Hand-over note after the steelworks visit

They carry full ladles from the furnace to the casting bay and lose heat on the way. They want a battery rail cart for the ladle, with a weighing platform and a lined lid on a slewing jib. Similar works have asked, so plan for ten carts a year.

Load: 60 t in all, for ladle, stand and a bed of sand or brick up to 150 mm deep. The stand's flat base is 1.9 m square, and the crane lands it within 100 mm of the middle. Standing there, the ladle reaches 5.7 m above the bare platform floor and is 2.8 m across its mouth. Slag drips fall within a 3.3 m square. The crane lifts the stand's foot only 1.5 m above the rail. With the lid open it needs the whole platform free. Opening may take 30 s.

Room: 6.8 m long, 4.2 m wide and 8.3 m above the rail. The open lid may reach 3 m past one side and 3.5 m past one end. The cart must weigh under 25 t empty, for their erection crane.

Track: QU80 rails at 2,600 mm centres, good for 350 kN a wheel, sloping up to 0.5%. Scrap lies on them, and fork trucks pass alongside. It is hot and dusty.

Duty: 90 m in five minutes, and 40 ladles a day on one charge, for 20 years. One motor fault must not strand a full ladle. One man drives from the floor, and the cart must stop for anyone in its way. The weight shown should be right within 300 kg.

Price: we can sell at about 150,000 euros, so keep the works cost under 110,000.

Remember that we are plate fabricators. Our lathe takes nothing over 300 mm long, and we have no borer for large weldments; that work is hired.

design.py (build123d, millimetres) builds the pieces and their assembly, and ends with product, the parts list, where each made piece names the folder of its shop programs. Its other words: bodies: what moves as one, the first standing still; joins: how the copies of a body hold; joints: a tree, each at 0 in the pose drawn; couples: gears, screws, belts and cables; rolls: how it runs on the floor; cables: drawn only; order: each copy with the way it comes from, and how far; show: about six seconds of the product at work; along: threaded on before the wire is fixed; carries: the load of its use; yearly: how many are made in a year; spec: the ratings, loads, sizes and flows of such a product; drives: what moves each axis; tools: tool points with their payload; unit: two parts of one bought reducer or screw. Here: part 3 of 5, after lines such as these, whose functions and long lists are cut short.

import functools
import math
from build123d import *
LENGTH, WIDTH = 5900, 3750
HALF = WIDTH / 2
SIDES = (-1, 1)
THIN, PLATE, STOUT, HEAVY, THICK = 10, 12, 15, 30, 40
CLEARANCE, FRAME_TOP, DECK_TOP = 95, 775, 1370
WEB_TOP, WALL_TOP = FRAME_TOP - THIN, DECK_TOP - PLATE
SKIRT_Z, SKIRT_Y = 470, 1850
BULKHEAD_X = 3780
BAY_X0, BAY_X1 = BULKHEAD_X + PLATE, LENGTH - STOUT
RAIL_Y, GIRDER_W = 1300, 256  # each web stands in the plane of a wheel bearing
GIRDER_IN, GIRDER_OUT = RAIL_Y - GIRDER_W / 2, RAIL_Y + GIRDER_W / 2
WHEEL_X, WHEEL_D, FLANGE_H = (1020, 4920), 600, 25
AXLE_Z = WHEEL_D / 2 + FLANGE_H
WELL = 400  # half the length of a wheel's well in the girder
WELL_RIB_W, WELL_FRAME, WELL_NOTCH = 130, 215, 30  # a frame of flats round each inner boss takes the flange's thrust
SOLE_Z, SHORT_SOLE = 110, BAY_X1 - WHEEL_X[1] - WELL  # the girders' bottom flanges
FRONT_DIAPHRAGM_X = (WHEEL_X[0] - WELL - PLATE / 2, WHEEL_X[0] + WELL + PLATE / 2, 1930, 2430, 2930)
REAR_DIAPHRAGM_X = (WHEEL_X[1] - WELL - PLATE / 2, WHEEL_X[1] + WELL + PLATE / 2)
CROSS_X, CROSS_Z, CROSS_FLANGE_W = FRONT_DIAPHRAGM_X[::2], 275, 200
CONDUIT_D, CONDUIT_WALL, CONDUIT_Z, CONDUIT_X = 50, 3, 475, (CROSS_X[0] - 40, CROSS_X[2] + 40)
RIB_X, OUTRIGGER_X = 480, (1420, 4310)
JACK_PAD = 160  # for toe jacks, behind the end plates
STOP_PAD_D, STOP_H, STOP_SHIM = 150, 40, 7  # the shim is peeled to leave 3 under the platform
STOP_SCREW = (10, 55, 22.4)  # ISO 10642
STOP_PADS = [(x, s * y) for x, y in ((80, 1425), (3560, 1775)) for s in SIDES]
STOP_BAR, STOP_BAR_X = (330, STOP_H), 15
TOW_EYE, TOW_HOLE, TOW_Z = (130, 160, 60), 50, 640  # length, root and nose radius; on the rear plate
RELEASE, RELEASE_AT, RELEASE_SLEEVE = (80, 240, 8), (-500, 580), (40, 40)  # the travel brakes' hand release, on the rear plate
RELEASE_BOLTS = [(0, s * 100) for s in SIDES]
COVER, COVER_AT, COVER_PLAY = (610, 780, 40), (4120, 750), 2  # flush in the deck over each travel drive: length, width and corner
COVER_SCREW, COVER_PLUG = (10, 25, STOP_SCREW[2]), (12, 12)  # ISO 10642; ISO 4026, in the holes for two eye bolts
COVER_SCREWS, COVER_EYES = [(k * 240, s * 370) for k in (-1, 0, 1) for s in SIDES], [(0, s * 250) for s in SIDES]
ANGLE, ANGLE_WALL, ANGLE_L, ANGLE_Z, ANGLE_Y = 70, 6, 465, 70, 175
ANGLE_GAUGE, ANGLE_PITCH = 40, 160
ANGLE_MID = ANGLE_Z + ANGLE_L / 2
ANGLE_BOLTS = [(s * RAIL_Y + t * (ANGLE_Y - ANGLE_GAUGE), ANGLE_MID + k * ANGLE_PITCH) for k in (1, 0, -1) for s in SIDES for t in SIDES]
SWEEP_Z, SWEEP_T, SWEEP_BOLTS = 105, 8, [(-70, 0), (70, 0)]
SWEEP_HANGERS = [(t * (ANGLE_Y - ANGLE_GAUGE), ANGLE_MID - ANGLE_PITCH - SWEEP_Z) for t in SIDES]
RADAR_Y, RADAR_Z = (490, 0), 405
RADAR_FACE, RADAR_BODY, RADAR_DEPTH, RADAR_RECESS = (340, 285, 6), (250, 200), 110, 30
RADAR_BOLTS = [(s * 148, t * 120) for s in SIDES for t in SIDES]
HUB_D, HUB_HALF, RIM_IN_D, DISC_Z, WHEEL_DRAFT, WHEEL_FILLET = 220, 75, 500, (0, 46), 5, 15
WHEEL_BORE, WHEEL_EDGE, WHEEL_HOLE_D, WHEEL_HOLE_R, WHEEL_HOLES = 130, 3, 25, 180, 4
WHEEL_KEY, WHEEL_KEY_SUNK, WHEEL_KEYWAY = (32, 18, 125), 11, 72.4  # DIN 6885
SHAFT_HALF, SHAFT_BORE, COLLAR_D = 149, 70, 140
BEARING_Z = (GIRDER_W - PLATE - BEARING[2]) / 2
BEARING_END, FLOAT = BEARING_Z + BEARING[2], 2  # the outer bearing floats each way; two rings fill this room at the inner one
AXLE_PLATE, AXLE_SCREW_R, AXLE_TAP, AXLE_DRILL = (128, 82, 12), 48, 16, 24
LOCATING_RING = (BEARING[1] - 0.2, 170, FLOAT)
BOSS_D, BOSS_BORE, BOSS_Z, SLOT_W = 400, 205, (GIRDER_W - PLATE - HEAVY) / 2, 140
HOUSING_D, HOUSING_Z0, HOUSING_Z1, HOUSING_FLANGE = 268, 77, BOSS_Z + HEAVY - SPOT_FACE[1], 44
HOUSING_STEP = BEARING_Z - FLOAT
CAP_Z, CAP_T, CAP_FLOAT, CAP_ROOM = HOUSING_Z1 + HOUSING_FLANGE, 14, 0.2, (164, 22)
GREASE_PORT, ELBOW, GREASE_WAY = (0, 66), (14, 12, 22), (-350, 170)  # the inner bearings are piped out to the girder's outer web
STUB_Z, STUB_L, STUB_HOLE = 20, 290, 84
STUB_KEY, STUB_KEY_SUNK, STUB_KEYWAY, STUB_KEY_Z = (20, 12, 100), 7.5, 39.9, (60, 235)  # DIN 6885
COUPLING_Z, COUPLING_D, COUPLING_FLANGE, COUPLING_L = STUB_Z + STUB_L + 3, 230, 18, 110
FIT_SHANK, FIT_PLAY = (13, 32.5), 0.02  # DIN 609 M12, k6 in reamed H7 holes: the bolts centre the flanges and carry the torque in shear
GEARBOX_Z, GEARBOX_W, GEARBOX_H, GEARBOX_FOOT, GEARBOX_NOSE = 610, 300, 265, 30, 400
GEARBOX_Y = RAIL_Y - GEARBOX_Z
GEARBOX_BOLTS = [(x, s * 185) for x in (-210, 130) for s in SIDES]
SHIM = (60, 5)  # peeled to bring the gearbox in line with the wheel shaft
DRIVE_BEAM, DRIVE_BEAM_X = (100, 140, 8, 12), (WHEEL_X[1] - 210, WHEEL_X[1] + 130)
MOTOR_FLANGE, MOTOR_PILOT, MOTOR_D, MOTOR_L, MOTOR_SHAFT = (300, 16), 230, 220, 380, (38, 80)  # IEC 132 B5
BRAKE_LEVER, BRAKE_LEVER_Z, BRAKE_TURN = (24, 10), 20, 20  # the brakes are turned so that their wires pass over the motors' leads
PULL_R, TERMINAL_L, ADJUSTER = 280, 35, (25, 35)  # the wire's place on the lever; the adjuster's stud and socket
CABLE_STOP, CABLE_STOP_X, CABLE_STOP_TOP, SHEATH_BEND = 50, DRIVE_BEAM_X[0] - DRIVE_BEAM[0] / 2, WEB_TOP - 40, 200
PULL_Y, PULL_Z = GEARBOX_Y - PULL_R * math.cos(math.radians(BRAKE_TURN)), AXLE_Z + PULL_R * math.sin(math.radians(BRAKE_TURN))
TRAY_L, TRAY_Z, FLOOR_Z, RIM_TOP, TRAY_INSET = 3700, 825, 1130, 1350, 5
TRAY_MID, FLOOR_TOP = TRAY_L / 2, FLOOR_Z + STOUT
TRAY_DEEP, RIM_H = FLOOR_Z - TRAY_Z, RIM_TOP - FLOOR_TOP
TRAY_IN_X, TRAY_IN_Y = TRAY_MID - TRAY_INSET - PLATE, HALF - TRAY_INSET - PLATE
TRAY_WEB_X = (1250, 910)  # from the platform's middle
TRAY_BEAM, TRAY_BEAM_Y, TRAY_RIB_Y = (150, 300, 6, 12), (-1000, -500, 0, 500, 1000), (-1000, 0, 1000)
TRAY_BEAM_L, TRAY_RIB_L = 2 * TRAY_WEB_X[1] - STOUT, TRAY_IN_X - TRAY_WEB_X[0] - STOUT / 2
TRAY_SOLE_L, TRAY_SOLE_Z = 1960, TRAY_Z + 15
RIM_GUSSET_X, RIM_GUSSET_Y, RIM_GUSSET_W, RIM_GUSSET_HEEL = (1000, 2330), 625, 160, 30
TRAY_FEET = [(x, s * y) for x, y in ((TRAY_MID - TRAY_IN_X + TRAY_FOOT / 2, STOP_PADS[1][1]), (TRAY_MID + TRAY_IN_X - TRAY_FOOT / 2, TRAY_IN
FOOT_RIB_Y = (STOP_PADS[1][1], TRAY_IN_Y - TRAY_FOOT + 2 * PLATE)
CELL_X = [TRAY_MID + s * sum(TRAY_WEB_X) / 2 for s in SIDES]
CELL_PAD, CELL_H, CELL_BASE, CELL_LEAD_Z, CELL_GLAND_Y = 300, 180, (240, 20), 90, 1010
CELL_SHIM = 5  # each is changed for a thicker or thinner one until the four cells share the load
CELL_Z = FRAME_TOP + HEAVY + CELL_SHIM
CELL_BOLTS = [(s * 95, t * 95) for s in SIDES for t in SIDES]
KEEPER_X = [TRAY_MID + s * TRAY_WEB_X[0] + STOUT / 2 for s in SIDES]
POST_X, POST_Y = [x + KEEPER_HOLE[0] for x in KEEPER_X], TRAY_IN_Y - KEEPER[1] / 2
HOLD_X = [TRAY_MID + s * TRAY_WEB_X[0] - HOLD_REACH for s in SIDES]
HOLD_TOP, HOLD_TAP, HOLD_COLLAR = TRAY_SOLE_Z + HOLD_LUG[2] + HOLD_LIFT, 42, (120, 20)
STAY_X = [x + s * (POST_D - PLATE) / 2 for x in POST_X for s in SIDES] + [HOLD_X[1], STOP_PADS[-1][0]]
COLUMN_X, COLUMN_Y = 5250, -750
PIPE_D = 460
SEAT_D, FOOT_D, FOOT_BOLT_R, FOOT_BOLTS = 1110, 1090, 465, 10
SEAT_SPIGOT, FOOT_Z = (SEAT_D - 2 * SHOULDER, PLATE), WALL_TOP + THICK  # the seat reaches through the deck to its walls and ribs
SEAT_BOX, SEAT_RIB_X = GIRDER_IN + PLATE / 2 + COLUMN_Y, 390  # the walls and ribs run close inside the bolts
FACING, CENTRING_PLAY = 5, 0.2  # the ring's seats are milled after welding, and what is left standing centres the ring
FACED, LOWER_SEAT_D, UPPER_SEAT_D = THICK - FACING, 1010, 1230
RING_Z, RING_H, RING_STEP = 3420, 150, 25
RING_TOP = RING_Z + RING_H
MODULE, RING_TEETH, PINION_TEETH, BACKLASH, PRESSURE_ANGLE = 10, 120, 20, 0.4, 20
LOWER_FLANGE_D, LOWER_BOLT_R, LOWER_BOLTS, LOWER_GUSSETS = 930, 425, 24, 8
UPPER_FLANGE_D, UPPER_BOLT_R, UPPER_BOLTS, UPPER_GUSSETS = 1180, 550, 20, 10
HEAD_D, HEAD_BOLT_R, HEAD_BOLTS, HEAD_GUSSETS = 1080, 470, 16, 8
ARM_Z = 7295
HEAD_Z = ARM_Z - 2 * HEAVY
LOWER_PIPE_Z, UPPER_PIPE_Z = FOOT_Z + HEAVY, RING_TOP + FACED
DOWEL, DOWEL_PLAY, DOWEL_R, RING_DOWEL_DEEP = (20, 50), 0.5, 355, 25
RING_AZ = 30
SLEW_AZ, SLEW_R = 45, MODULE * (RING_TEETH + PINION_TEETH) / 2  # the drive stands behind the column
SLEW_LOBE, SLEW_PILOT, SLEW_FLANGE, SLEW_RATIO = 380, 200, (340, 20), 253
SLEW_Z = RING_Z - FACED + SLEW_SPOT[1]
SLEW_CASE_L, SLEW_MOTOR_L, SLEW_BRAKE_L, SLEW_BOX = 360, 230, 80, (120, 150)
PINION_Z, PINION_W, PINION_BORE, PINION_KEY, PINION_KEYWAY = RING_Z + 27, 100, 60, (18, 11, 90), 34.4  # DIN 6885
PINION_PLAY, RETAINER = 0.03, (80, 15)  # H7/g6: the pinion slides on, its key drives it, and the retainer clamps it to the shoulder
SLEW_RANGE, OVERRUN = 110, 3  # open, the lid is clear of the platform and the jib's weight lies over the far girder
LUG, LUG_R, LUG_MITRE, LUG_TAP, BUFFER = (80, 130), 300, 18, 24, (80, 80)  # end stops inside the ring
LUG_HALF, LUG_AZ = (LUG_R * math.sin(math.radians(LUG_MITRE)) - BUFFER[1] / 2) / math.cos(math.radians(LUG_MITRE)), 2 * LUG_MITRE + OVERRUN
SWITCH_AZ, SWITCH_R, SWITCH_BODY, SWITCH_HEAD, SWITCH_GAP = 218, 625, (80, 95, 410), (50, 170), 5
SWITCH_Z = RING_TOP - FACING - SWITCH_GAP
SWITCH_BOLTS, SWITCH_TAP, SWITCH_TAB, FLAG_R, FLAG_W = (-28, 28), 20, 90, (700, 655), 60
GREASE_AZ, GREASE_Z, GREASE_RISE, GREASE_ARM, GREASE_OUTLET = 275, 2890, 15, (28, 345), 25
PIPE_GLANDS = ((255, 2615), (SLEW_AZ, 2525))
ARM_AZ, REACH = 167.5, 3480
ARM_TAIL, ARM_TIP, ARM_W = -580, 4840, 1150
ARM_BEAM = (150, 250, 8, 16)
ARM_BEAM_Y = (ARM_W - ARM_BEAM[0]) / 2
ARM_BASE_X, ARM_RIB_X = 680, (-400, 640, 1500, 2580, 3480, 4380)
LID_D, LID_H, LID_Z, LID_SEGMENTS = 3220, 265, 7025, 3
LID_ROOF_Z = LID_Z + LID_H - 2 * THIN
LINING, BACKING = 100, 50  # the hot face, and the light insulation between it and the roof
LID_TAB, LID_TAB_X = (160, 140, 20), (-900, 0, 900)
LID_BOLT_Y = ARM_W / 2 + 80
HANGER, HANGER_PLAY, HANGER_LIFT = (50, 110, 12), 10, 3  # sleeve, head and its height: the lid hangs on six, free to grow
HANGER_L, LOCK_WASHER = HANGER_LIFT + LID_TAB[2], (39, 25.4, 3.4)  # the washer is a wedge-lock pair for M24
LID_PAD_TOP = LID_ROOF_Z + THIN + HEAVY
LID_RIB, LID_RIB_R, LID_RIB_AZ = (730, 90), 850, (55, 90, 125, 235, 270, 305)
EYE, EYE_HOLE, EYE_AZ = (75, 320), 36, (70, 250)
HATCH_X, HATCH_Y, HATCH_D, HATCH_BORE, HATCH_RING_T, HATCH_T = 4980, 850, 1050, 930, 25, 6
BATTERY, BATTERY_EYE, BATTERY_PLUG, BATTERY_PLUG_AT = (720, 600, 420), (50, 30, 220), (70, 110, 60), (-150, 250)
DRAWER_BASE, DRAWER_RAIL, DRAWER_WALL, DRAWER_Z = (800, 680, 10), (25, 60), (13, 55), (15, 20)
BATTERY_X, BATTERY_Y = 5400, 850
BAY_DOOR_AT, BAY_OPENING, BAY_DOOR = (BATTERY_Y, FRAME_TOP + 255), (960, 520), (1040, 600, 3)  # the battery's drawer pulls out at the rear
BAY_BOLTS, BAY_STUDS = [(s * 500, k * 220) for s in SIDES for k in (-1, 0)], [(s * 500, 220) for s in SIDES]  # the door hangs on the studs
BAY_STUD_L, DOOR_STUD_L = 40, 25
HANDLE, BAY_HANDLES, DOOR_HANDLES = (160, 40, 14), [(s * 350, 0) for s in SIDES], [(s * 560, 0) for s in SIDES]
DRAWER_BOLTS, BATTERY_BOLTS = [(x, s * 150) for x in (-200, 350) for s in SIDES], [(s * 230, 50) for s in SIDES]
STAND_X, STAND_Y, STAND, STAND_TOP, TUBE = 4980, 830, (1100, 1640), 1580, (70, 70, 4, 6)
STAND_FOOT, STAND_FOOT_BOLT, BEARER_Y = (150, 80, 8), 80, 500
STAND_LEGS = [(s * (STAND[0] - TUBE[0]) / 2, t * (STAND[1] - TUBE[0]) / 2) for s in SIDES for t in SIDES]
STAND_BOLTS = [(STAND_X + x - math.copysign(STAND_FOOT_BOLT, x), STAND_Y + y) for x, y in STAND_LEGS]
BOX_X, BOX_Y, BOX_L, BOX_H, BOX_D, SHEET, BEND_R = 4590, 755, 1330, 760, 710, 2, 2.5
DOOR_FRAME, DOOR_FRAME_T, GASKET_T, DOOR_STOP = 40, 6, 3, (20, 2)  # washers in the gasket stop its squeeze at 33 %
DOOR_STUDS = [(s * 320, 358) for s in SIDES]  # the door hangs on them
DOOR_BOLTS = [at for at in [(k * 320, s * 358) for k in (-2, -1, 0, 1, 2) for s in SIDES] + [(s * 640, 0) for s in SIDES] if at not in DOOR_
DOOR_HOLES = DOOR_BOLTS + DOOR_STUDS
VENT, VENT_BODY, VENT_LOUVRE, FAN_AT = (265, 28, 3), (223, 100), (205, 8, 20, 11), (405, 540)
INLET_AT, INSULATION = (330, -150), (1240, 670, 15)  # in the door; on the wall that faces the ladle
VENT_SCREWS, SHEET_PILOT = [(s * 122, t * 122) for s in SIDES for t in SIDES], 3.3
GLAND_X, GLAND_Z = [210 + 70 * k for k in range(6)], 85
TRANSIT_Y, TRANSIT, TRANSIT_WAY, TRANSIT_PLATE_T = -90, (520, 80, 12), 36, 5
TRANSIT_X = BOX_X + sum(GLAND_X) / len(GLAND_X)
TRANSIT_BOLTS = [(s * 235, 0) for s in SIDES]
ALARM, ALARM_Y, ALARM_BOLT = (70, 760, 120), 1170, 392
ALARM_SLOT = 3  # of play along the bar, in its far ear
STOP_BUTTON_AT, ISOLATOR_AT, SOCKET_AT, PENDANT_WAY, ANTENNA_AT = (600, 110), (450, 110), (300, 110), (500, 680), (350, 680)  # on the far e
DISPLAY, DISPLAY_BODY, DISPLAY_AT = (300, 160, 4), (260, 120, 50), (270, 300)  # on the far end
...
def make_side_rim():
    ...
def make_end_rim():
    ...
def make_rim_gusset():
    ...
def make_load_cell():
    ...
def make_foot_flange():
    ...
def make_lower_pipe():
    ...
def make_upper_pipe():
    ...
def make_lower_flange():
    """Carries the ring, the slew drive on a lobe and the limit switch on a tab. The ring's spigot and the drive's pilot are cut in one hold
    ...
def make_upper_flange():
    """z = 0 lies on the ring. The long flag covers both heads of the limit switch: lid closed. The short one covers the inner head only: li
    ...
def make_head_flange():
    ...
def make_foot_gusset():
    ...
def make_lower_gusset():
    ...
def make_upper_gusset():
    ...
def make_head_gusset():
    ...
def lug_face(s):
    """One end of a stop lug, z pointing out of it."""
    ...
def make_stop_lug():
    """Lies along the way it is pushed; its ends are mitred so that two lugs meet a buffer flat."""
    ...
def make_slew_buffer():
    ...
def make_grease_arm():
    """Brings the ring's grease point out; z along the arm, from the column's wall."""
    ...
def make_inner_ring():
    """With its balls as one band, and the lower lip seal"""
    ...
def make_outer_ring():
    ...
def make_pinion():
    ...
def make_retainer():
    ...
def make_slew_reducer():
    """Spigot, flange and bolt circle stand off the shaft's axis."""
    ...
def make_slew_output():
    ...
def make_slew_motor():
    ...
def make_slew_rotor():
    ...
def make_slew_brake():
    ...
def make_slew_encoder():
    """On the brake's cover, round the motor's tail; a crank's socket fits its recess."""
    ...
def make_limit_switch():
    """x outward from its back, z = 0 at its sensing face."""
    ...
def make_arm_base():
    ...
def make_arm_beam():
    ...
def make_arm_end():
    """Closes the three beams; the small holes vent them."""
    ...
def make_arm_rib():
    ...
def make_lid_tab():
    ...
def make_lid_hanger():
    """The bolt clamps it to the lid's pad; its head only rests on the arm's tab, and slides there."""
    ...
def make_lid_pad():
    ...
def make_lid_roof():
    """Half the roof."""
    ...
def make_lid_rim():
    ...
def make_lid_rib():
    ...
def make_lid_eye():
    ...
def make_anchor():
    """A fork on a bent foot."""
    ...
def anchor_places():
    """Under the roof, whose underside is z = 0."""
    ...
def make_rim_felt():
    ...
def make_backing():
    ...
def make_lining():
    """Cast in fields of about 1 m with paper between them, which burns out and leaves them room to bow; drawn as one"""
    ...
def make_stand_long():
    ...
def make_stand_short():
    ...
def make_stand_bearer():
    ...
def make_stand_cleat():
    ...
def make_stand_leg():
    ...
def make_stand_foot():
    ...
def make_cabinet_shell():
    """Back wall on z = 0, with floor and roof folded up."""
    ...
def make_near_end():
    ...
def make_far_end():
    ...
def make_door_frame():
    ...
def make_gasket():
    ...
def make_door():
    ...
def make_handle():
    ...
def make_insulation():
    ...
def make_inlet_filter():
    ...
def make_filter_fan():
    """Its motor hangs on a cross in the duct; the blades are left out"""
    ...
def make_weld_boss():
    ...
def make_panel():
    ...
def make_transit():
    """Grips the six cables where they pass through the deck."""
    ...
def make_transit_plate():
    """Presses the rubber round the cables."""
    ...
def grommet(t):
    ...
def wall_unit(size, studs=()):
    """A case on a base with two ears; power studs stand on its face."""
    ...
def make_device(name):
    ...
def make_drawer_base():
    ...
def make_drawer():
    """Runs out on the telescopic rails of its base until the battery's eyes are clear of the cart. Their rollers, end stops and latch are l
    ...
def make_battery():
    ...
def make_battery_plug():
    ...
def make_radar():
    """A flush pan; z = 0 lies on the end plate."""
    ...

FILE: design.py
def make_radar_lens():
    with BuildPart() as lens:
        Cylinder(38, RADAR_RECESS - 5, align=BASE)
        fillet(lens.edges().sort_by(Axis.Z)[-1], 15)
    return lens.part


def make_alarm():
    w, length, high = ALARM
    with BuildPart() as bar:
        with BuildSketch(Plane.XZ) as profile:
            symmetric([(w / 2, 0), (w / 2, high / 2), (w / 4, high)])
            fillet(profile.vertices().group_by(Axis.Y)[-1], 16)
        extrude(amount=length / 2, both=True)
        with BuildSketch():
            SlotCenterToCenter(2 * ALARM_BOLT, EAR, rotation=90)
            holes([(0, -ALARM_BOLT)], clear(4))
            with Locations((0, ALARM_BOLT)):
                SlotCenterToCenter(ALARM_SLOT, clear(4), rotation=90, mode=Mode.SUBTRACT)
        extrude(amount=EAR_T)
    return bar.part


def gland(thread, flats, bore, high):
    with BuildPart() as part:
        revolve(stepped((thread, -12, 0), (flats - 2, 0, high)), Axis.Z)
        fillet(part.edges().sort_by(Axis.Z)[-1], high / 6)
        with BuildSketch():
            RegularPolygon(flats / 2, 6, major_radius=False)
        extrude(amount=high / 5)
        Hole(bore / 2)
    return part.part


def lock_nut(thread, flats):
    with BuildPart() as part:
        with BuildSketch():
            RegularPolygon(flats / 2, 6, major_radius=False)
            holes([(0, 0)], thread)
        extrude(amount=6)
    return part.part


def make_stop_button():
    with BuildPart() as button:
        revolve(stepped((34, -60, -12), (40, -12, 0), (52, 0, 12), (26, 12, 26), (60, 26, 44)), Axis.Z)
        fillet(button.edges().sort_by(Axis.Z)[-1], 10)
    return button.part


def make_isolator():
    with BuildPart() as switch:
        revolve(stepped((36, -60, -12), (40, -12, 0), (75, 0, 40)), Axis.Z)
        with Locations((0, 0, 40)):
            Box(70, 16, 24, align=BASE)
    return switch.part


def make_socket():
    with BuildPart() as socket:
        revolve(stepped((36, -60, -12), (40, -12, 0), (70, 0, 55), (78, 55, 68)), Axis.Z)
    return socket.part


def make_handset():
    """Pendant or transmitter, standing on y = 0."""
    w, h, deep = HANDSET
    with BuildPart() as handset:
        with BuildSketch():
            RectangleRounded(w, h, 15, align=STANDING)
        extrude(amount=deep)
        with Locations(*[(0, 45 * k + 40, deep) for k in range(6)]):
            Cylinder(13, 8, align=BASE)
    return handset.part


def make_holster():
    w, h, deep, wall = HOLSTER
    with BuildPart() as holster:
        Box(w, h, deep, align=(Align.CENTER, Align.MIN, Align.MIN))
        with BuildSketch():
            with Locations((0, HOLSTER_SCREWS[0][1])):
                SlotCenterToCenter(2 * HOLSTER_SCREWS[1][0], 18)
            holes(HOLSTER_SCREWS, clear(4))
        extrude(amount=wall)
        with Locations((0, wall, wall)):
            Box(w - 2 * wall, h, deep - 2 * wall, align=(Align.CENTER, Align.MIN, Align.MIN), mode=Mode.SUBTRACT)
    return holster.part


def make_antenna():
    with BuildPart() as antenna:
        revolve(stepped((20, -12, 0), (42, 0, 12), (34, 12, 90)), Axis.Z)
        fillet(antenna.edges().sort_by(Axis.Z)[-1], 12)
    return antenna.part


def make_display():
    """The window on the left; tare key, reset button and key switch on the right."""
    with BuildPart() as display:
        with BuildSketch():
            RectangleRounded(*DISPLAY[:2], 8)
            holes(DISPLAY_SCREWS, clear(4))
        extrude(amount=DISPLAY[2])
        with BuildSketch():
            RectangleRounded(*DISPLAY_BODY[:2], 6)
        extrude(amount=-DISPLAY_BODY[2])
        with Locations((-25, 0, DISPLAY[2])):
            Box(200, 100, 4, mode=Mode.SUBTRACT)
        with Locations(*[(105, 40 * k, DISPLAY[2]) for k in (-1, 0, 1)]):
            Cylinder(14, 10, align=BASE)
    return display.part


# ======== Fasteners
def hexagon(d, high):
    flats = METRIC[d][0]
    corner = flats / math.sqrt(3)
    edge = 0.8 * (corner - flats / 2)
    with BuildPart() as head:
        with BuildSketch():
            RegularPolygon(flats / 2, 6, major_radius=False)
        extrude(amount=high)
        revolve(section([(0, 0), (corner + 0.1, 0), (corner + 0.1, high - edge), (flats / 2 - 0.1, high), (0, high)]), Axis.Z, mode=Mode.INTERSECT)
    return head.part


def shank(d, length):
    return section([(0, -length), (d / 2 - 0.5, -length), (d / 2, 0.5 - length), (d / 2, 0), (0, 0)])


def hex_bolt(d, length):
    with BuildPart() as bolt:
        add(hexagon(d, METRIC[d][1]))
        revolve(shank(d, length), Axis.Z)
    return bolt.part


def hex_nut(d):
    with BuildPart() as nut:
        add(hexagon(d, METRIC[d][2]))
        Hole(d / 2)
    return nut.part

def make_coupling_bolt():
    with BuildPart() as bolt:
        add(hex_bolt(12, 55))
        Cylinder(FIT_SHANK[0] / 2, FIT_SHANK[1], align=(Align.CENTER, Align.CENTER, Align.MAX))
    return bolt.part


def make_coupling_nut():
    """With a nylon insert."""
    with BuildPart() as nut:
        add(hex_nut(12))
        with Locations((0, 0, METRIC[12][2])):
            Cone(8.5, 7.2, 4, align=BASE)
        Hole(6)
    return nut.part


def round_screw(d, length, head_d, head_h, edge):
    with BuildPart() as screw:
        Cylinder(head_d / 2, head_h, align=BASE)
        fillet(screw.edges().sort_by(Axis.Z)[-1], edge)
        revolve(shank(d, length), Axis.Z)
        with BuildSketch(Plane.XY.offset(head_h)):
            RegularPolygon(0.32 * d, 6, major_radius=False)
        extrude(amount=-head_h / 2, mode=Mode.SUBTRACT)
    return screw.part


def countersunk_screw(d, length, head_d):
    with BuildPart() as screw:
        revolve(shank(d, length), Axis.Z)
        Cone(d / 2, head_d / 2, (head_d - d) / 2, align=(Align.CENTER, Align.CENTER, Align.MAX))
        with BuildSketch():
            RegularPolygon(0.3 * d, 6, major_radius=False)
        extrude(amount=-0.4 * d, mode=Mode.SUBTRACT)
    return screw.part


def threaded_rod(d, length):
    with BuildPart() as rod:
        revolve(shank(d, length), Axis.Z)
    return rod.part


def set_screw(d, length):
    with BuildPart() as screw:
        revolve(shank(d, length), Axis.Z)
        with BuildSketch():
            RegularPolygon(d / 4, 6, major_radius=False)
        extrude(amount=-0.4 * d, mode=Mode.SUBTRACT)
    return screw.part


def make_dowel():
    with BuildPart() as dowel:
        Cylinder(DOWEL[0] / 2, DOWEL[1], align=BASE)
        chamfer(dowel.edges().filter_by(GeomType.CIRCLE), 2)
    return dowel.part


# ======== Places
def upright(x, y, z, heading, t=0):
    """A plate t thick that stands on edge, centred on the point: its x runs along the heading, its y up."""
    return Pos(x, y, z) * Rot(0, 0, heading) * Rot(90, 0, 0) * Pos(0, 0, -t / 2)


def on(place, points, z):
    return [place * Pos(u, v, z) for u, v in points]


def under(place, points, z):
    return [place * Pos(u, v, z) * OVER for u, v in points]


def radial(place, count, r, t, start=0.0, hanging=False):
    return [place * Rot(0, 0, start + 360 * k / count) * Pos(r, 0, 0) * Rot(-90 if hanging else 90, 0, 0) * Pos(0, 0, -t / 2) for k in range(count)]


OVER, ABOUT = Rot(180, 0, 0), Rot(0, 180, 0)
WEB_Y = [s * y for s in SIDES for y in (GIRDER_IN + PLATE / 2, GIRDER_OUT - PLATE / 2)]
AXLES = [upright(x, s * RAIL_Y, AXLE_Z, 90 - 90 * s) for x in WHEEL_X for s in SIDES]
DRIVEN = AXLES[2:]
HUBS = [axle * face for axle in AXLES for face in (Pos(), ABOUT)]
OUTER_HUBS, INNER_HUBS = HUBS[1::2], HUBS[::2]
GEARBOXES = [Pos(WHEEL_X[1], s * GEARBOX_Y, AXLE_Z) for s in SIDES]
MOTORS = [Location(Plane((WHEEL_X[1] - GEARBOX_NOSE, s * GEARBOX_Y, AXLE_Z), x_dir=(0, -s, 0), z_dir=(-1, 0, 0))) for s in SIDES]
BRAKES = [motor * Pos(0, 0, MOTOR_L) * Rot(0, 0, s * BRAKE_TURN) for motor, s in zip(MOTORS, SIDES)]
TERMINALS = [place * Pos(PULL_R, 0, BRAKE_LEVER_Z - BRAKE_LEVER[1] / 2) * OVER for place in BRAKES]
ADJUSTERS = [upright(CABLE_STOP_X, s * PULL_Y, PULL_Z, 90) for s in SIDES]
COVERS = [Pos(COVER_AT[0], s * COVER_AT[1], WALL_TOP) for s in SIDES]
END_FACES = [upright(0, 0, 0, -90), upright(LENGTH, 0, 0, 90)]
SWEEPERS = [face * Pos(s * RAIL_Y, SWEEP_Z, ANGLE_WALL) for face in END_FACES for s in SIDES]
ANGLES = [face * Pos(s * RAIL_Y, ANGLE_MID, 0) * Rot(0, 0, turn) * Pos(-ANGLE_Y, 0, 0) * Rot(90, 0, 0) for face in END_FACES for s in SIDES for turn in (0, 180)]
RADARS = [upright(0, RADAR_Y[0], RADAR_Z, -90), upright(LENGTH, RADAR_Y[1], RADAR_Z, 90)]
WELLS = [(x, s) for x in WHEEL_X for s in SIDES]
WELL_Y = GIRDER_IN - WELL_RIB_W / 2
REMOTE_NIPPLES = [Pos(x, s * GIRDER_OUT, z) * Rot(-90 * s, 0, 0) for x, z in GREASE_HOLES for s in SIDES]
ELBOWS = [hub * Pos(*GREASE_PORT, CAP_Z + CAP_T) for hub in INNER_HUBS]
RELEASE_LEVER, BAY_FACE = END_FACES[1] * Pos(*RELEASE_AT, 0), END_FACES[1] * Pos(*BAY_DOOR_AT, 0)
HOLD_DOWNS = [(x, s * POST_Y) for x in HOLD_X for s in SIDES]
CELLS = [Pos(x, s * RAIL_Y, CELL_Z) * Rot(0, 0, -90 * s) for x in CELL_X for s in SIDES]
COLUMN = Pos(COLUMN_X, COLUMN_Y, 0)
RING = COLUMN * Rot(0, 0, RING_AZ)
JIB = COLUMN * Rot(0, 0, ARM_AZ)
LID = JIB * Pos(REACH, 0, 0)
SLEW_DRIVE = COLUMN * Pos(*polar(SLEW_R, SLEW_AZ), SLEW_Z)
PINION = COLUMN * Pos(*polar(SLEW_R, SLEW_AZ), 0) * Rot(0, 0, SLEW_AZ + 180 / PINION_TEETH)
SLEW_MOTOR = SLEW_DRIVE * Rot(0, 0, SLEW_AZ + 180)
SLEW_BRAKE = SLEW_MOTOR * Pos(0, 0, -SLEW_CASE_L - SLEW_MOTOR_L) * OVER
LUG_Z = (RING_Z + FACING + LUG[1] / 2, RING_TOP - FACING - LUG[1] / 2)
LUGS = [COLUMN * Rot(0, 0, az) * upright(LUG_R, 0, z, 0) for az, z in ((LUG_AZ, LUG_Z[0]), (-SLEW_RANGE - LUG_AZ, LUG_Z[0]), (0, LUG_Z[1]))]
BUFFERS = [LUGS[0] * lug_face(1), LUGS[1] * lug_face(-1)]
SWITCH = COLUMN * Rot(0, 0, SWITCH_AZ) * Pos(SWITCH_R, 0, SWITCH_Z)
GREASER = COLUMN * Rot(0, 0, GREASE_AZ) * Pos(PIPE_D / 2, 0, GREASE_Z) * Rot(0, 90 - GREASE_RISE, 0)
COLUMN_GLANDS = [COLUMN * Rot(0, 0, az) * Pos(PIPE_D / 2, 0, z) * Rot(0, 90, 0) for az, z in PIPE_GLANDS]
LID_BOLTS = [(x, s * LID_BOLT_Y) for s in SIDES for x in LID_TAB_X]
HATCH, BAY = Pos(HATCH_X, HATCH_Y, 0), Pos(BATTERY_X, BATTERY_Y, FRAME_TOP)
BATTERY_SOCKET = BAY * Pos(BATTERY[0] / 2, BATTERY_PLUG_AT[0], DRAWER_Z[1] + BATTERY_PLUG_AT[1])
RAIL_Z = STAND_TOP - TUBE[1] / 2
BOX = upright(BOX_X, BOX_Y, STAND_TOP, 90)
BOX_MIDDLE = BOX * Pos(0, BOX_H / 2, 0)
PANEL_FACE = BOX_MIDDLE * Pos(0, 0, SHEET + PANEL_GAP + PANEL[2])
NEAR_END = upright(BOX_X, BOX_Y - BOX_L / 2 + SHEET, STAND_TOP, 0)
FAR_END = upright(BOX_X, BOX_Y + BOX_L / 2, STAND_TOP, 0)
DOOR = BOX_MIDDLE * Pos(0, 0, BOX_D + DOOR_STOP[1])
FAN, INLET = NEAR_END * Pos(*FAN_AT, SHEET), DOOR * Pos(*INLET_AT, SHEET)
DISPLAY_FACE, ANTENNA, *HOLSTERS = [FAR_END * Pos(*at, 0) * ABOUT for at in (DISPLAY_AT, ANTENNA_AT, *HOLSTER_AT)]
HANDSETS = [holster * Pos(0, HOLSTER[3], HOLSTER[3]) for holster in HOLSTERS]
SHEET_SCREWS = [*on(FAN, VENT_SCREWS, VENT[2]), *on(INLET, VENT_SCREWS, VENT[2]), *on(DISPLAY_FACE, DISPLAY_SCREWS, DISPLAY[2]),
                *[p for holster in HOLSTERS for p in on(holster, HOLSTER_SCREWS, HOLSTER[3])]]
BOX_GLANDS = [(x, GLAND_Z) for x in GLAND_X]
FAR_FITTINGS = [STOP_BUTTON_AT, ISOLATOR_AT, SOCKET_AT]
SMALL_WAYS = [BOX * Pos(*ALARM_WAY, 0), FAR_END * Pos(*PENDANT_WAY, 0)]
BOX_FEET = [(BOX_X + x, BOX_Y + y) for y, x in BOX_BOLTS]
ALARM_X = STAND_X + STAND_LEGS[0][0]
JUNCTION_BOX = upright(BAY_X0, *JUNCTION_AT, 90)

if __name__ == "__main__":
    def copies(piece, places):
        return [place * piece for place in places]

    def device(name):
        return copies(make_device(name), on(PANEL_FACE, DEVICES[name][0], 0))

    assembly = Compound(children=[
        upright(BULKHEAD_X + PLATE / 2, 0, 0, 90, PLATE) * make_bulkhead(),  # Bulkhead-1
        upright(STOUT / 2, 0, 0, 90, STOUT) * make_front_plate(),  # Front plate-1
        upright(LENGTH - STOUT / 2, 0, 0, 90, STOUT) * make_rear_plate(),  # Rear plate-1
        *copies(make_front_web(), [upright(0, y, 0, 0, PLATE) for y in WEB_Y]),  # Front web
        *copies(make_rear_web(), [upright(0, y, 0, 0, PLATE) for y in WEB_Y]),  # Rear web
        *copies(make_boss(), [hub * Pos(0, 0, BOSS_Z) for hub in HUBS]),  # Boss
        *copies(make_well_flange(), [Pos(x, s * WELL_Y, AXLE_Z + WELL_FRAME) for x, s in WELLS]),  # Well flange
        *copies(make_well_rib(), [upright(x + t * (WELL_FRAME + STOUT / 2), s * WELL_Y, AXLE_Z, 90, STOUT) for x, s in WELLS for t in SIDES]),  # Well rib
        *copies(make_well_tie(), [Pos(x, s * WELL_Y, CLEARANCE) * Rot(0, 0, 90 + 90 * s) for x, s in WELLS[:2]]),  # Well tie
        *copies(make_tow_eye(), [upright(LENGTH, y, TOW_Z, 0, HEAVY) for y in WEB_Y[::2]]),  # Tow eye
        *copies(make_diaphragm(), [upright(x, s * RAIL_Y, SOLE_Z + STOUT, 90, PLATE) for s in SIDES for x in FRONT_DIAPHRAGM_X + REAR_DIAPHRAGM_X]),  # Diaphragm
        *copies(make_long_sole(), [Pos((BULKHEAD_X + WHEEL_X[0] + WELL) / 2, s * RAIL_Y, SOLE_Z) for s in SIDES]),  # Long sole
        *copies(make_short_sole(), [Pos(x + t * (WELL + SHORT_SOLE / 2), s * RAIL_Y, SOLE_Z) for s in SIDES for x, t in zip((WHEEL_X[0], WHEEL_X[1], WHEEL_X[1]), (-1, -1, 1))]),  # Short sole
        *copies(make_cross_web(), [upright(x, 0, 0, 90, PLATE) for x in CROSS_X]),  # Cross web
        *copies(make_cross_flange(), [Pos(x, 0, CROSS_Z - PLATE) for x in CROSS_X]),  # Cross flange
        upright(CONDUIT_X[0], 0, CONDUIT_Z, 90) * make_conduit(),  # Conduit-1
        *copies(make_conduit_bush(), [upright(x, 0, CONDUIT_Z, 90 * s) for x, s in zip(CONDUIT_X, SIDES)]),  # Conduit bush
        *copies(make_drive_beam(), [upright(x, GIRDER_IN, WEB_TOP - DRIVE_BEAM[1] / 2, 0) for x in DRIVE_BEAM_X]),  # Drive beam
        *copies(make_drive_seat(), [box * Pos(0, 0, GEARBOX_H + SHIM[1]) for box in GEARBOXES]),  # Drive seat
        *copies(make_front_rib(), [upright(RIB_X, 0, 0, 90 * s, PLATE) for s in SIDES]),  # Front rib
        *copies(make_front_outrigger(), [upright(OUTRIGGER_X[0], 0, 0, 90 * s, PLATE) for s in SIDES]),  # Front outrigger
        *copies(make_rear_outrigger(), [upright(OUTRIGGER_X[1], 0, 0, 90 * s, PLATE) for s in SIDES]),  # Rear outrigger
        *copies(make_stay(), [upright(x, 0, 0, 90 * s, PLATE) for s in SIDES for x in STAY_X]),  # Stay
        *copies(make_top_plate(), [Pos(0, 0, FRAME_TOP) * OVER, Pos(0, 0, WEB_TOP)]),  # Top plate
        Pos(0, 0, WEB_TOP) * make_near_floor(),  # Near floor-1
        Pos(0, 0, WEB_TOP) * make_far_floor(),  # Far floor-1
        *copies(make_skirt(), [upright((STOUT + BULKHEAD_X) / 2, s * (SKIRT_Y - PLATE / 2), (SKIRT_Z + WEB_TOP) / 2, 0, PLATE) for s in SIDES]),  # Skirt
        *copies(make_side_plate(), [upright((BULKHEAD_X + BAY_X1) / 2, s * (SKIRT_Y - PLATE / 2), (SKIRT_Z + WALL_TOP) / 2, 0, PLATE) for s in SIDES]),  # Side plate
        *copies(make_seat_wall(), [upright(0, COLUMN_Y + s * SEAT_BOX, 0, 0, STOUT) for s in SIDES]),  # Seat wall
        *copies(make_seat_rib(), [upright(COLUMN_X + s * SEAT_RIB_X, COLUMN_Y, 0, 90, STOUT) for s in SIDES]),  # Seat rib
        Pos(0, 0, WALL_TOP) * make_near_deck(),  # Near deck-1
        Pos(0, 0, WALL_TOP) * make_far_deck(),  # Far deck-1
        COLUMN * Pos(0, 0, WALL_TOP) * make_column_seat(),  # Column seat-1
        *copies(make_cover_ledge(), [place * Pos(0, 0, -PLATE) for place in COVERS]),  # Cover ledge
        *copies(make_drive_cover(), COVERS),  # Drive cover
        *copies(countersunk_screw(*COVER_SCREW), [p for place in COVERS for p in on(place, COVER_SCREWS, PLATE)]),  # Cover screw
        *copies(set_screw(*COVER_PLUG), [p for place in COVERS for p in on(place, COVER_EYES, PLATE)]),  # Cover plug
        *copies(make_jack_pad(), [Pos(x, s * (GIRDER_IN - JACK_PAD / 2), CLEARANCE) for s in SIDES for x in (STOUT + JACK_PAD / 2, BAY_X1 - JACK_PAD / 2)]),  # Jack pad
        HATCH * Pos(0, 0, DECK_TOP) * make_hatch_ring(),  # Hatch ring-1
        *copies(make_cell_pad(), [cell * Pos(0, 0, -HEAVY - CELL_SHIM) for cell in CELLS]),  # Cell pad
        *copies(make_cell_shim(), [cell * Pos(0, 0, -CELL_SHIM) for cell in CELLS]),  # Cell shim
        *copies(make_post(), [Pos(x, s * POST_Y, FRAME_TOP) for x in POST_X for s in SIDES]),  # Post
        *copies(make_hold_down_post(), on(Pos(), HOLD_DOWNS, FRAME_TOP)),  # Hold down post
        *copies(make_hold_down_collar(), on(Pos(), HOLD_DOWNS, HOLD_TOP)),  # Hold down collar
        *copies(hex_bolt(24, 55), on(Pos(), HOLD_DOWNS, HOLD_TOP + HOLD_COLLAR[1])),  # Collar bolt
        *copies(washer(STOP_PAD_D, clear(STOP_SCREW[0]), STOP_SHIM), on(Pos(), STOP_PADS, FRAME_TOP)),  # Stop shim
        *copies(make_stop_pad(), on(Pos(), STOP_PADS, FRAME_TOP + STOP_SHIM)),  # Stop pad
        *copies(countersunk_screw(*STOP_SCREW), on(Pos(), STOP_PADS, FRAME_TOP + STOP_SHIM + STOP_H)),  # Pad screw
        upright(STOP_BAR_X, 0, FRAME_TOP + STOP_H / 2, 90, 20) * make_stop_bar(),  # Stop bar-1
        *copies(make_sweeper_angle(), ANGLES),  # Sweeper angle
        *copies(make_sweeper_back(), SWEEPERS),  # Sweeper back
        *copies(make_sweeper_rubber(), [place * Pos(0, 0, SWEEP_T) for place in SWEEPERS]),  # Sweeper rubber
        *copies(make_sweeper_strip(), [place * Pos(0, 0, 2 * SWEEP_T) for place in SWEEPERS]),  # Sweeper strip
        *copies(hex_bolt(10, 20), [p for face in END_FACES for p in on(face, ANGLE_BOLTS[:8], ANGLE_WALL)]),  # Angle bolt
        *copies(hex_bolt(10, 25), [p for place in SWEEPERS for p in on(place, SWEEP_HANGERS, SWEEP_T)]),  # Hanger bolt
        *copies(hex_bolt(8, 25), [p for place in SWEEPERS for p in on(place, SWEEP_BOLTS, 3 * SWEEP_T)]),  # Strip bolt
        *copies(make_radar(), RADARS),  # Radar
        *copies(make_radar_lens(), [place * Pos(0, 0, -RADAR_RECESS) for place in RADARS]),  # Radar lens
        *copies(round_screw(10, 20, 17.5, 5.5, 4.5), [p for place in RADARS for p in on(place, RADAR_BOLTS, RADAR_FACE[2])]),  # Radar screw
        *copies(make_wheel(), AXLES),  # Wheel
        *copies(make_wheel_shaft(), AXLES[:2]),  # Wheel shaft
        *copies(make_drive_shaft(), DRIVEN),  # Drive shaft
        *copies(parallel_key(WHEEL_KEY), [axle * Pos(WHEEL_BORE / 2 - WHEEL_KEY_SUNK, 0, 0) for axle in AXLES]),  # Wheel key
        *copies(make_spacer(), [hub * Pos(0, 0, HUB_HALF) for hub in OUTER_HUBS]),  # Spacer
        *copies(make_housing(), [hub * Pos(0, 0, HOUSING_Z1) for hub in HUBS]),  # Housing
        *copies(make_hub_seal(), [hub * Pos(0, 0, HOUSING_STEP) * OVER for hub in HUBS]),  # Hub seal
        *copies(make_bearing_inner(), [hub * Pos(0, 0, BEARING_Z) for hub in HUBS]),  # Bearing inner
        *copies(make_bearing_outer(), [hub * Pos(0, 0, BEARING_Z) for hub in HUBS]),  # Bearing outer
        *copies(washer(*LOCATING_RING), [hub * Pos(0, 0, z) for hub in INNER_HUBS for z in (HOUSING_STEP, BEARING_END)]),  # Locating ring
        *copies(make_axle_plate(), [hub * Pos(0, 0, BEARING_END) for hub in HUBS]),  # Axle plate
        *copies(round_screw(6, 25, 10, 6, 0.6), [p for hub in HUBS for p in on(hub, AXLE_SCREWS, BEARING_END + AXLE_PLATE[2])]),  # Axle screw
        *copies(make_closed_cap(), [hub * Pos(0, 0, CAP_Z) for hub in OUTER_HUBS + INNER_HUBS[:2]]),  # Closed cap
        *copies(make_seal_cap(), [axle * Pos(0, 0, CAP_Z) for axle in DRIVEN]),  # Seal cap
        *copies(make_stub_seal(), [axle * Pos(0, 0, CAP_Z + CAP_T) * OVER for axle in DRIVEN]),  # Stub seal
        *copies(hex_bolt(16, 80), [p for hub in HUBS for p in on(hub, HOUSING_BOLTS, CAP_Z + CAP_T)]),  # Housing bolt
        *copies(make_lubricator(), [hub * Pos(*GREASE_PORT, CAP_Z + CAP_T) for hub in OUTER_HUBS[:2]]),  # Lubricator
        *copies(make_nipple(), [*[hub * Pos(*GREASE_PORT, CAP_Z + CAP_T) for hub in OUTER_HUBS[2:]], GREASER * Pos(0, 0, GREASE_ARM[1])]),  # Nipple
        *copies(make_grease_elbow(), ELBOWS),  # Grease elbow
        *copies(make_remote_nipple(), REMOTE_NIPPLES),  # Remote nipple
        *copies(make_stub(), [axle * Pos(0, 0, STUB_Z) for axle in DRIVEN]),  # Stub
        *copies(parallel_key(STUB_KEY), [axle * Pos(SHAFT_BORE / 2 - STUB_KEY_SUNK, 0, STUB_Z + z) for axle in DRIVEN for z in STUB_KEY_Z]),  # Stub key
        *copies(make_coupling_half(), [axle * Pos(0, 0, COUPLING_Z) * face for axle in DRIVEN for face in (OVER, Pos())]),  # Coupling half
        *copies(make_coupling_bolt(), [p for axle in DRIVEN for p in on(axle, COUPLING_BOLTS, COUPLING_Z + COUPLING_FLANGE)]),  # Coupling bolt
        *copies(make_coupling_nut(), [p for axle in DRIVEN for p in under(axle, COUPLING_BOLTS, COUPLING_Z - COUPLING_FLANGE)]),  # Coupling nut
        *copies(make_gearbox(), GEARBOXES),  # Gearbox
        *copies(make_gearbox_output(), [axle * Pos(0, 0, GEARBOX_Z) for axle in DRIVEN]),  # Gearbox output
        *copies(make_gearbox_input(), MOTORS),  # Gearbox input
        *copies(make_shim_pack(), [p for box in GEARBOXES for p in on(box, GEARBOX_BOLTS, GEARBOX_H)]),  # Shim pack
        *copies(hex_bolt(20, 60), [p for box in GEARBOXES for p in under(box, GEARBOX_BOLTS, GEARBOX_H - GEARBOX_FOOT)]),  # Gearbox bolt
        *copies(make_travel_motor(), MOTORS),  # Travel motor
        *copies(make_travel_rotor(), MOTORS),  # Travel rotor
        *copies(make_travel_brake(), BRAKES),  # Travel brake
        *copies(make_wire_terminal(), TERMINALS),  # Wire terminal
        *copies(hex_nut(6), [place * Pos(0, 0, -BRAKE_LEVER[1]) * OVER for place in TERMINALS]),  # Terminal nut
        *copies(make_cable_stop(), [place * Pos(0, 0, -PLATE) for place in ADJUSTERS]),  # Cable stop
        *copies(make_cable_adjuster(), ADJUSTERS),  # Cable adjuster
        *copies(hex_bolt(12, 35), [p for motor in MOTORS for p in on(motor, MOTOR_BOLTS, MOTOR_FLANGE[1])]),  # Motor bolt
        RELEASE_LEVER * make_brake_release(),  # Brake release-1
        *copies(hex_bolt(10, 20), on(RELEASE_LEVER, RELEASE_BOLTS, RELEASE[2])),  # Release bolt
        *copies(make_load_cell(), CELLS),  # Load cell
        *copies(hex_bolt(16, 50), [p for cell in CELLS for p in on(cell, CELL_BOLTS, CELL_BASE[1])]),  # Cell bolt
        *copies(make_tray_floor(), [Pos(TRAY_MID, s * HALF / 2, FLOOR_Z) * Rot(0, 0, 90 - 90 * s) for s in SIDES]),  # Tray floor
        *copies(make_tray_web(), [upright(TRAY_MID + s * x, 0, TRAY_Z, 90, STOUT) for s in SIDES for x in TRAY_WEB_X]),  # Tray web
        *copies(make_tray_flank(), [upright(TRAY_MID, s * (TRAY_IN_Y + PLATE / 2), TRAY_Z, 0, PLATE) for s in SIDES]),  # Tray flank
        *copies(make_tray_end(), [upright(TRAY_MID + s * (TRAY_IN_X + PLATE / 2), 0, TRAY_Z + TRAY_DEEP / 2, 90, PLATE) for s in SIDES]),  # Tray end
        *copies(make_tray_sole(), [Pos(x, 0, TRAY_SOLE_Z) for x in CELL_X]),  # Tray sole
        *copies(make_tray_beam(), [upright(TRAY_MID - TRAY_BEAM_L / 2, y, FLOOR_Z - TRAY_BEAM[1] / 2, 90) for y in TRAY_BEAM_Y]),  # Tray beam
        *copies(make_tray_rib(), [upright(TRAY_MID + s * (TRAY_IN_X - TRAY_RIB_L / 2), y, TRAY_Z + TRAY_DEEP / 2, 0, PLATE) for s in SIDES for y in TRAY_RIB_Y]),  # Tray rib
        *copies(make_cell_seat(), [Pos(x, s * RAIL_Y, CELL_Z + CELL_H) for x in CELL_X for s in SIDES]),  # Cell seat
        *copies(make_cell_rib(), [upright(x, s * RAIL_Y, (FLOOR_Z + CELL_Z + CELL_H + HEAVY) / 2, 0, STOUT) for x in CELL_X for s in SIDES]),  # Cell rib
        *copies(make_keeper(), [Pos(x, s * POST_Y, TRAY_SOLE_Z) for x in KEEPER_X for s in SIDES]),  # Keeper
        *copies(make_hold_down_lug(), [Pos(x - STOUT, s * POST_Y, TRAY_SOLE_Z) * Rot(0, 0, 180) for x in KEEPER_X for s in SIDES]),  # Hold down lug
        *copies(make_tray_foot(), on(Pos(), TRAY_FEET, TRAY_Z)),  # Tray foot

        *copies(make_foot_rib(), [upright(TRAY_MID + s * (TRAY_IN_X - TRAY_RIB_L / 2), t * y, FLOOR_Z - (TRAY_DEEP - HEAVY) / 2, 0, PLATE) for s, y in zip(SIDES, FOOT_RIB_Y) for t in SIDES]),  # Foot rib
        *copies(make_side_rim(), [upright(TRAY_MID, s * (TRAY_IN_Y + PLATE / 2), FLOOR_TOP + RIM_H / 2, 0, PLATE) for s in SIDES]),  # Side rim
        *copies(make_end_rim(), [upright(TRAY_MID + s * (TRAY_IN_X + PLATE / 2), 0, FLOOR_TOP + RIM_H / 2, 90, PLATE) for s in SIDES]),  # End rim
        *copies(make_rim_gusset(), [upright(x, s * TRAY_IN_Y, FLOOR_TOP, -90 * s, STOUT) for s in SIDES for x in RIM_GUSSET_X]),  # Rim gusset
        *copies(make_rim_gusset(), [upright(TRAY_MID + s * TRAY_IN_X, t * RIM_GUSSET_Y, FLOOR_TOP, 90 + 90 * s, STOUT) for s in SIDES for t in SIDES]),  # Rim gusset
        COLUMN * Pos(0, 0, FOOT_Z) * make_foot_flange(),  # Foot flange-1
        COLUMN * Pos(0, 0, LOWER_PIPE_Z) * make_lower_pipe(),  # Lower pipe-1
        COLUMN * Pos(0, 0, RING_Z - FACED) * make_lower_flange(),  # Lower flange-1
        *copies(make_foot_gusset(), radial(COLUMN * Pos(0, 0, LOWER_PIPE_Z), FOOT_BOLTS, PIPE_D / 2, STOUT)),  # Foot gusset
        *copies(make_lower_gusset(), radial(COLUMN * Pos(0, 0, RING_Z - FACED), LOWER_GUSSETS, PIPE_D / 2, STOUT, hanging=True)),  # Lower gusset
        *copies(make_stop_lug(), LUGS),  # Stop lug
        *copies(make_slew_buffer(), BUFFERS),  # Slew buffer
        GREASER * make_grease_arm(),  # Grease arm-1
        *copies(make_dowel(), on(COLUMN, FOOT_DOWELS, FOOT_Z - HEAVY) + on(JIB, HEAD_DOWELS, HEAD_Z) + on(COLUMN, LOWER_DOWELS, RING_Z - HEAVY) + on(RING, UPPER_DOWELS, RING_TOP - RING_DOWEL_DEEP)),  # Dowel
        *copies(hex_bolt(30, 70), on(COLUMN, FOOT_HOLES, LOWER_PIPE_Z) + on(RING, UPPER_HOLES, UPPER_PIPE_Z)),  # Column bolt
        COLUMN * Pos(0, 0, RING_Z) * make_inner_ring(),  # Inner ring-1
        RING * Pos(0, 0, RING_Z) * make_outer_ring(),  # Outer ring-1
        *copies(hex_bolt(20, 65), under(COLUMN, LOWER_HOLES, RING_Z - FACED)),  # Ring bolt
        SLEW_DRIVE * make_slew_reducer(),  # Slew reducer-1
        PINION * Pos(0, 0, SLEW_Z) * make_slew_output(),  # Slew output-1
        SLEW_MOTOR * make_slew_motor(),  # Slew motor-1
        SLEW_MOTOR * make_slew_rotor(),  # Slew rotor-1
        SLEW_BRAKE * make_slew_brake(),  # Slew brake-1
        SLEW_BRAKE * Pos(0, 0, SLEW_BRAKE_L) * make_slew_encoder(),  # Slew encoder-1
        *copies(hex_bolt(16, 50), under(SLEW_DRIVE, SLEW_BOLTS, -SLEW_FLANGE[1])),  # Slew bolt
        PINION * Pos(0, 0, PINION_Z) * make_pinion(),  # Pinion-1
        PINION * Pos(0, 0, PINION_Z + PINION_W) * make_retainer(),  # Retainer-1
        PINION * Pos(0, 0, PINION_Z + PINION_W + RETAINER[1]) * hex_bolt(16, 50),  # Pinion bolt-1
        SWITCH * make_limit_switch(),  # Limit switch-1
        *copies(round_screw(8, 70, 13, 8, 0.8), [COLUMN * Rot(0, 0, SWITCH_AZ) * Pos(SWITCH_R + 58, y, RING_Z - FACED / 2) * Rot(0, 90, 0) for y in SWITCH_BOLTS]),  # Switch screw
        RING * Pos(0, 0, RING_TOP) * make_upper_flange(),  # Upper flange-1
        JIB * Pos(0, 0, UPPER_PIPE_Z) * make_upper_pipe(),  # Upper pipe-1
        JIB * Pos(0, 0, HEAD_Z) * make_head_flange(),  # Head flange-1
        *copies(make_upper_gusset(), radial(RING * Pos(0, 0, UPPER_PIPE_Z), UPPER_GUSSETS, PIPE_D / 2, STOUT, -180 / UPPER_BOLTS)),  # Upper gusset
        *copies(make_head_gusset(), radial(JIB * Pos(0, 0, HEAD_Z), HEAD_GUSSETS, PIPE_D / 2, STOUT, hanging=True)),  # Head gusset
        *copies(hex_bolt(24, 55), under(JIB, HEAD_HOLES, HEAD_Z)),  # Head bolt
        JIB * Pos(0, 0, ARM_Z - HEAVY) * make_arm_base(),  # Arm base-1
        *copies(make_arm_beam(), [JIB * upright(ARM_TAIL, k * ARM_BEAM_Y, ARM_Z + ARM_BEAM[1] / 2, 90) for k in (-1, 0, 1)]),  # Arm beam
        *copies(make_arm_end(), [JIB * upright(x, 0, ARM_Z, 90, THIN) for x in (ARM_TAIL - THIN / 2, ARM_TIP + THIN / 2)]),  # Arm end
        *copies(make_arm_rib(), [JIB * upright(x, s * ARM_BEAM_Y / 2, ARM_Z + ARM_BEAM[1] / 2, 90, THIN) for s in SIDES for x in ARM_RIB_X]),  # Arm rib
        *copies(make_lid_tab(), [LID * Pos(x, s * ARM_W / 2, LID_PAD_TOP + HANGER_LIFT) * Rot(0, 0, 90 - 90 * s) for s in SIDES for x in LID_TAB_X]),  # Lid tab
        *copies(make_lid_roof(), [LID * Pos(0, 0, LID_ROOF_Z) * Rot(0, 0, 90 - 90 * s) for s in SIDES]),  # Lid roof
        *copies(make_lid_rim(), [LID * Pos(0, 0, LID_Z) * Rot(0, 0, 360 * k / LID_SEGMENTS + EYE_AZ[0] - 1) for k in range(LID_SEGMENTS)]),  # Lid rim
        *copies(make_lid_pad(), on(LID, LID_BOLTS, LID_ROOF_Z + THIN)),  # Lid pad
        *copies(make_lid_rib(), [LID * upright(*polar(LID_RIB_R, az), LID_ROOF_Z + THIN, az, THIN) for az in LID_RIB_AZ]),  # Lid rib
        *copies(make_lid_eye(), [LID * upright(*polar(LID_D / 2, az), LID_Z, az, STOUT) for az in EYE_AZ]),  # Lid eye
        *copies(make_anchor(), [LID * Pos(0, 0, LID_ROOF_Z) * place for place in anchor_places()]),  # Anchor
        LID * Pos(0, 0, LID_ROOF_Z - BACKING - LINING) * make_rim_felt(),  # Rim felt-1
        LID * Pos(0, 0, LID_ROOF_Z) * make_backing(),  # Backing-1
        LID * Pos(0, 0, LID_ROOF_Z) * make_lining(),  # Lining-1
        *copies(make_lid_hanger(), on(LID, LID_BOLTS, LID_PAD_TOP)),  # Lid hanger
        *copies(washer(*LOCK_WASHER), on(LID, LID_BOLTS, LID_PAD_TOP + HANGER_L + HANGER[2])),  # Lock washer
        *copies(hex_bolt(24, 65), on(LID, LID_BOLTS, LID_PAD_TOP + HANGER_L + HANGER[2] + LOCK_WASHER[2])),  # Lid bolt
        BAY * make_drawer_base(),  # Drawer base-1
        BAY * make_drawer(),  # Drawer-1
        *copies(hex_bolt(10, 20), under(BAY, DRAWER_BOLTS, -THIN)),  # Drawer bolt
        BAY * Pos(0, 0, DRAWER_Z[1]) * make_battery(),  # Battery-1
        BATTERY_SOCKET * make_battery_plug(),  # Battery plug-1
        *copies(hex_bolt(10, 25), on(BAY * upright(0, 0, 0, 90), BATTERY_BOLTS, BATTERY[0] / 2 + DRAWER_WALL[0])),  # Battery bolt
        BAY_FACE * make_battery_door(),  # Battery door-1
        *copies(hex_bolt(10, 16), on(BAY_FACE, BAY_BOLTS, BAY_DOOR[2])),  # Door bolt
        *copies(threaded_rod(10, BAY_STUD_L), on(BAY_FACE, BAY_STUDS, BAY_STUD_L - STOUT)),  # Bay stud
        *copies(hex_nut(10), on(BAY_FACE, BAY_STUDS, BAY_DOOR[2])),  # Bay nut
        *copies(make_handle(), on(BAY_FACE, BAY_HANDLES, BAY_DOOR[2]) + on(DOOR, DOOR_HANDLES, SHEET)),  # Handle
        *copies(round_screw(6, 12, 12, 4.6, 2.5), under(BAY_FACE, BAY_HANDLE_HOLES, 0) + under(DOOR, DOOR_HANDLE_HOLES, 0)),  # Handle screw
        HATCH * Pos(0, 0, DECK_TOP + HATCH_RING_T) * make_hatch_cover(),  # Hatch cover-1
        *copies(hex_bolt(10, 25), on(HATCH, HATCH_BOLTS, DECK_TOP + HATCH_RING_T + HATCH_T)),  # Hatch bolt
        Pos(TRANSIT_X, TRANSIT_Y, DECK_TOP) * make_transit(),  # Transit-1
        Pos(TRANSIT_X, TRANSIT_Y, DECK_TOP + TRANSIT[2]) * make_transit_plate(),  # Transit plate-1
        *copies(hex_bolt(10, 30), on(Pos(TRANSIT_X, TRANSIT_Y, 0), TRANSIT_BOLTS, DECK_TOP + TRANSIT[2] + TRANSIT_PLATE_T)),  # Transit bolt
        *copies(grommet(THIN), on(Pos(), [*FLOOR_WAYS, BATTERY_WAY], WEB_TOP)),  # Floor grommet
        upright(BULKHEAD_X, 0, CONDUIT_Z, 90) * grommet(PLATE),  # Bulkhead grommet-1
        JUNCTION_BOX * wall_unit(JUNCTION),  # Junction box-1
        *copies(make_stand_long(), [upright(STAND_X + s * STAND_LEGS[-1][0], STAND_Y, RAIL_Z, 90 - 90 * s) for s in SIDES]),  # Stand long
        *copies(make_stand_short(), [upright(STAND_X, STAND_Y + s * STAND_LEGS[-1][1], RAIL_Z, 90 * s) for s in SIDES]),  # Stand short
        *copies(make_stand_bearer(), [upright(STAND_X, STAND_Y + s * BEARER_Y + ANGLE_GAUGE, STAND_TOP, 90) * Rot(0, 0, 180) for s in SIDES]),  # Stand bearer
        *copies(make_stand_cleat(), [upright(BOX_X - PLATE / 2 - 1, STAND_Y + s * BEARER_Y + ANGLE_GAUGE - ANGLE / 2, STAND_TOP, 90, PLATE) for s in SIDES]),  # Stand cleat
        *copies(make_stand_leg(), on(Pos(STAND_X, STAND_Y, 0), STAND_LEGS, DECK_TOP + STAND_FOOT[2])),  # Stand leg
        *copies(make_stand_foot(), [Pos(STAND_X + x, STAND_Y + y, DECK_TOP) * Rot(0, 0, 180 * (x > 0)) for x, y in STAND_LEGS]),  # Stand foot
        *copies(hex_bolt(12, 20), on(Pos(), STAND_BOLTS, DECK_TOP + STAND_FOOT[2])),  # Stand bolt
        Pos(ALARM_X, ALARM_Y, STAND_TOP) * make_alarm(),  # Alarm-1
        *copies(hex_bolt(4, 10), on(Pos(ALARM_X, ALARM_Y, 0), [(0, s * ALARM_BOLT) for s in SIDES], STAND_TOP + EAR_T)),  # Alarm bolt
        BOX * make_cabinet_shell(),  # Cabinet shell-1
        NEAR_END * make_near_end(),  # Near end-1
        FAR_END * make_far_end(),  # Far end-1
        BOX_MIDDLE * Pos(0, 0, BOX_D - DOOR_FRAME_T) * make_door_frame(),  # Door frame-1
        BOX_MIDDLE * Pos(0, 0, BOX_D) * make_gasket(),  # Gasket-1
        *copies(round_tube(DOOR_STOP[0], 4.75, DOOR_STOP[1]), on(BOX_MIDDLE, DOOR_HOLES, BOX_D)),  # Door washer
        DOOR * make_door(),  # Door-1
        *copies(round_screw(6, 10, 12, 4.6, 2.5), on(DOOR, DOOR_BOLTS, SHEET)),  # Door screw
        *copies(threaded_rod(6, DOOR_STUD_L), on(BOX_MIDDLE, DOOR_STUDS, BOX_D - DOOR_FRAME_T + DOOR_STUD_L)),  # Door stud
        *copies(hex_nut(6), on(DOOR, DOOR_STUDS, SHEET)),  # Door nut
        *copies(hex_bolt(10, 20), on(Pos(), BOX_FEET, STAND_TOP + SHEET)),  # Cabinet bolt
        *copies(hex_nut(10), under(Pos(), BOX_FEET, STAND_TOP - ANGLE_WALL)),  # Cabinet nut
        BOX_MIDDLE * Pos(0, 0, SHEET) * make_insulation(),  # Insulation-1
        FAN * make_filter_fan(),  # Filter fan-1
        INLET * make_inlet_filter(),  # Inlet filter-1
        DISPLAY_FACE * make_display(),  # Display-1
        ANTENNA * make_antenna(),  # Antenna-1
        *copies(make_holster(), HOLSTERS),  # Holster
        *copies(round_screw(4.2, 9.5, 8, 3.1, 1.5), SHEET_SCREWS),  # Sheet screw
        *copies(gland(40, 46, 25, 40), on(NEAR_END, BOX_GLANDS, SHEET)),  # Large gland
        *copies(lock_nut(40, 50), under(NEAR_END, BOX_GLANDS, 0) + on(FAR_END, FAR_FITTINGS, SHEET)),  # Large lock nut
        *copies(gland(20, 24, 14, 25), [*COLUMN_GLANDS, *[Pos(x, s * y, FRAME_TOP) for x, y in CELL_GLANDS for s in SIDES], *[way * OVER for way in SMALL_WAYS]]),  # Small gland
        *copies(lock_nut(20, 26), [way * Pos(0, 0, SHEET) for way in (*SMALL_WAYS, FAR_END * Pos(*ANTENNA_AT, 0))]),  # Small lock nut
        FAR_END * Pos(*STOP_BUTTON_AT, 0) * OVER * make_stop_button(),  # Stop button-1
        FAR_END * Pos(*ISOLATOR_AT, 0) * OVER * make_isolator(),  # Isolator-1
        FAR_END * Pos(*SOCKET_AT, 0) * OVER * make_socket(),  # Charging socket-1
        HANDSETS[0] * make_handset(),  # Pendant-1
        HANDSETS[1] * make_handset(),  # Transmitter-1
        *copies(make_weld_boss(), on(BOX_MIDDLE, PANEL_BOLTS, SHEET)),  # Weld boss
        PANEL_FACE * Pos(0, 0, -PANEL[2]) * make_panel(),  # Panel-1
        *copies(hex_bolt(8, 16), on(PANEL_FACE, PANEL_BOLTS, 0)),  # Panel bolt
        *device("Travel inverter"),  # Travel inverter
        *device("Slew inverter"),  # Slew inverter
        *device("Converter"),  # Converter
        *device("Receiver"),  # Receiver
        *device("Controller"),  # Controller
        *device("Safety relay"),  # Safety relay
        *device("Contactor"),  # Contactor
        *device("Precharge relay"),  # Precharge relay
        *device("Precharge resistor"),  # Precharge resistor
        *device("Fuse"),  # Fuse
        *device("Branch fuses"),  # Branch fuses
        *copies(round_screw(6, 12, 12, 4.6, 2.5), on(PANEL_FACE, DEVICE_HOLES, EAR_T) + on(JUNCTION_BOX, ears(JUNCTION), EAR_T)),  # Unit screw
        *copies(round_tube(4.2, 0.6, BOARD_POST), on(PANEL_FACE * Pos(*BOARD_AT, 0), BOARD_HOLES, -PANEL[2])),  # Standoff
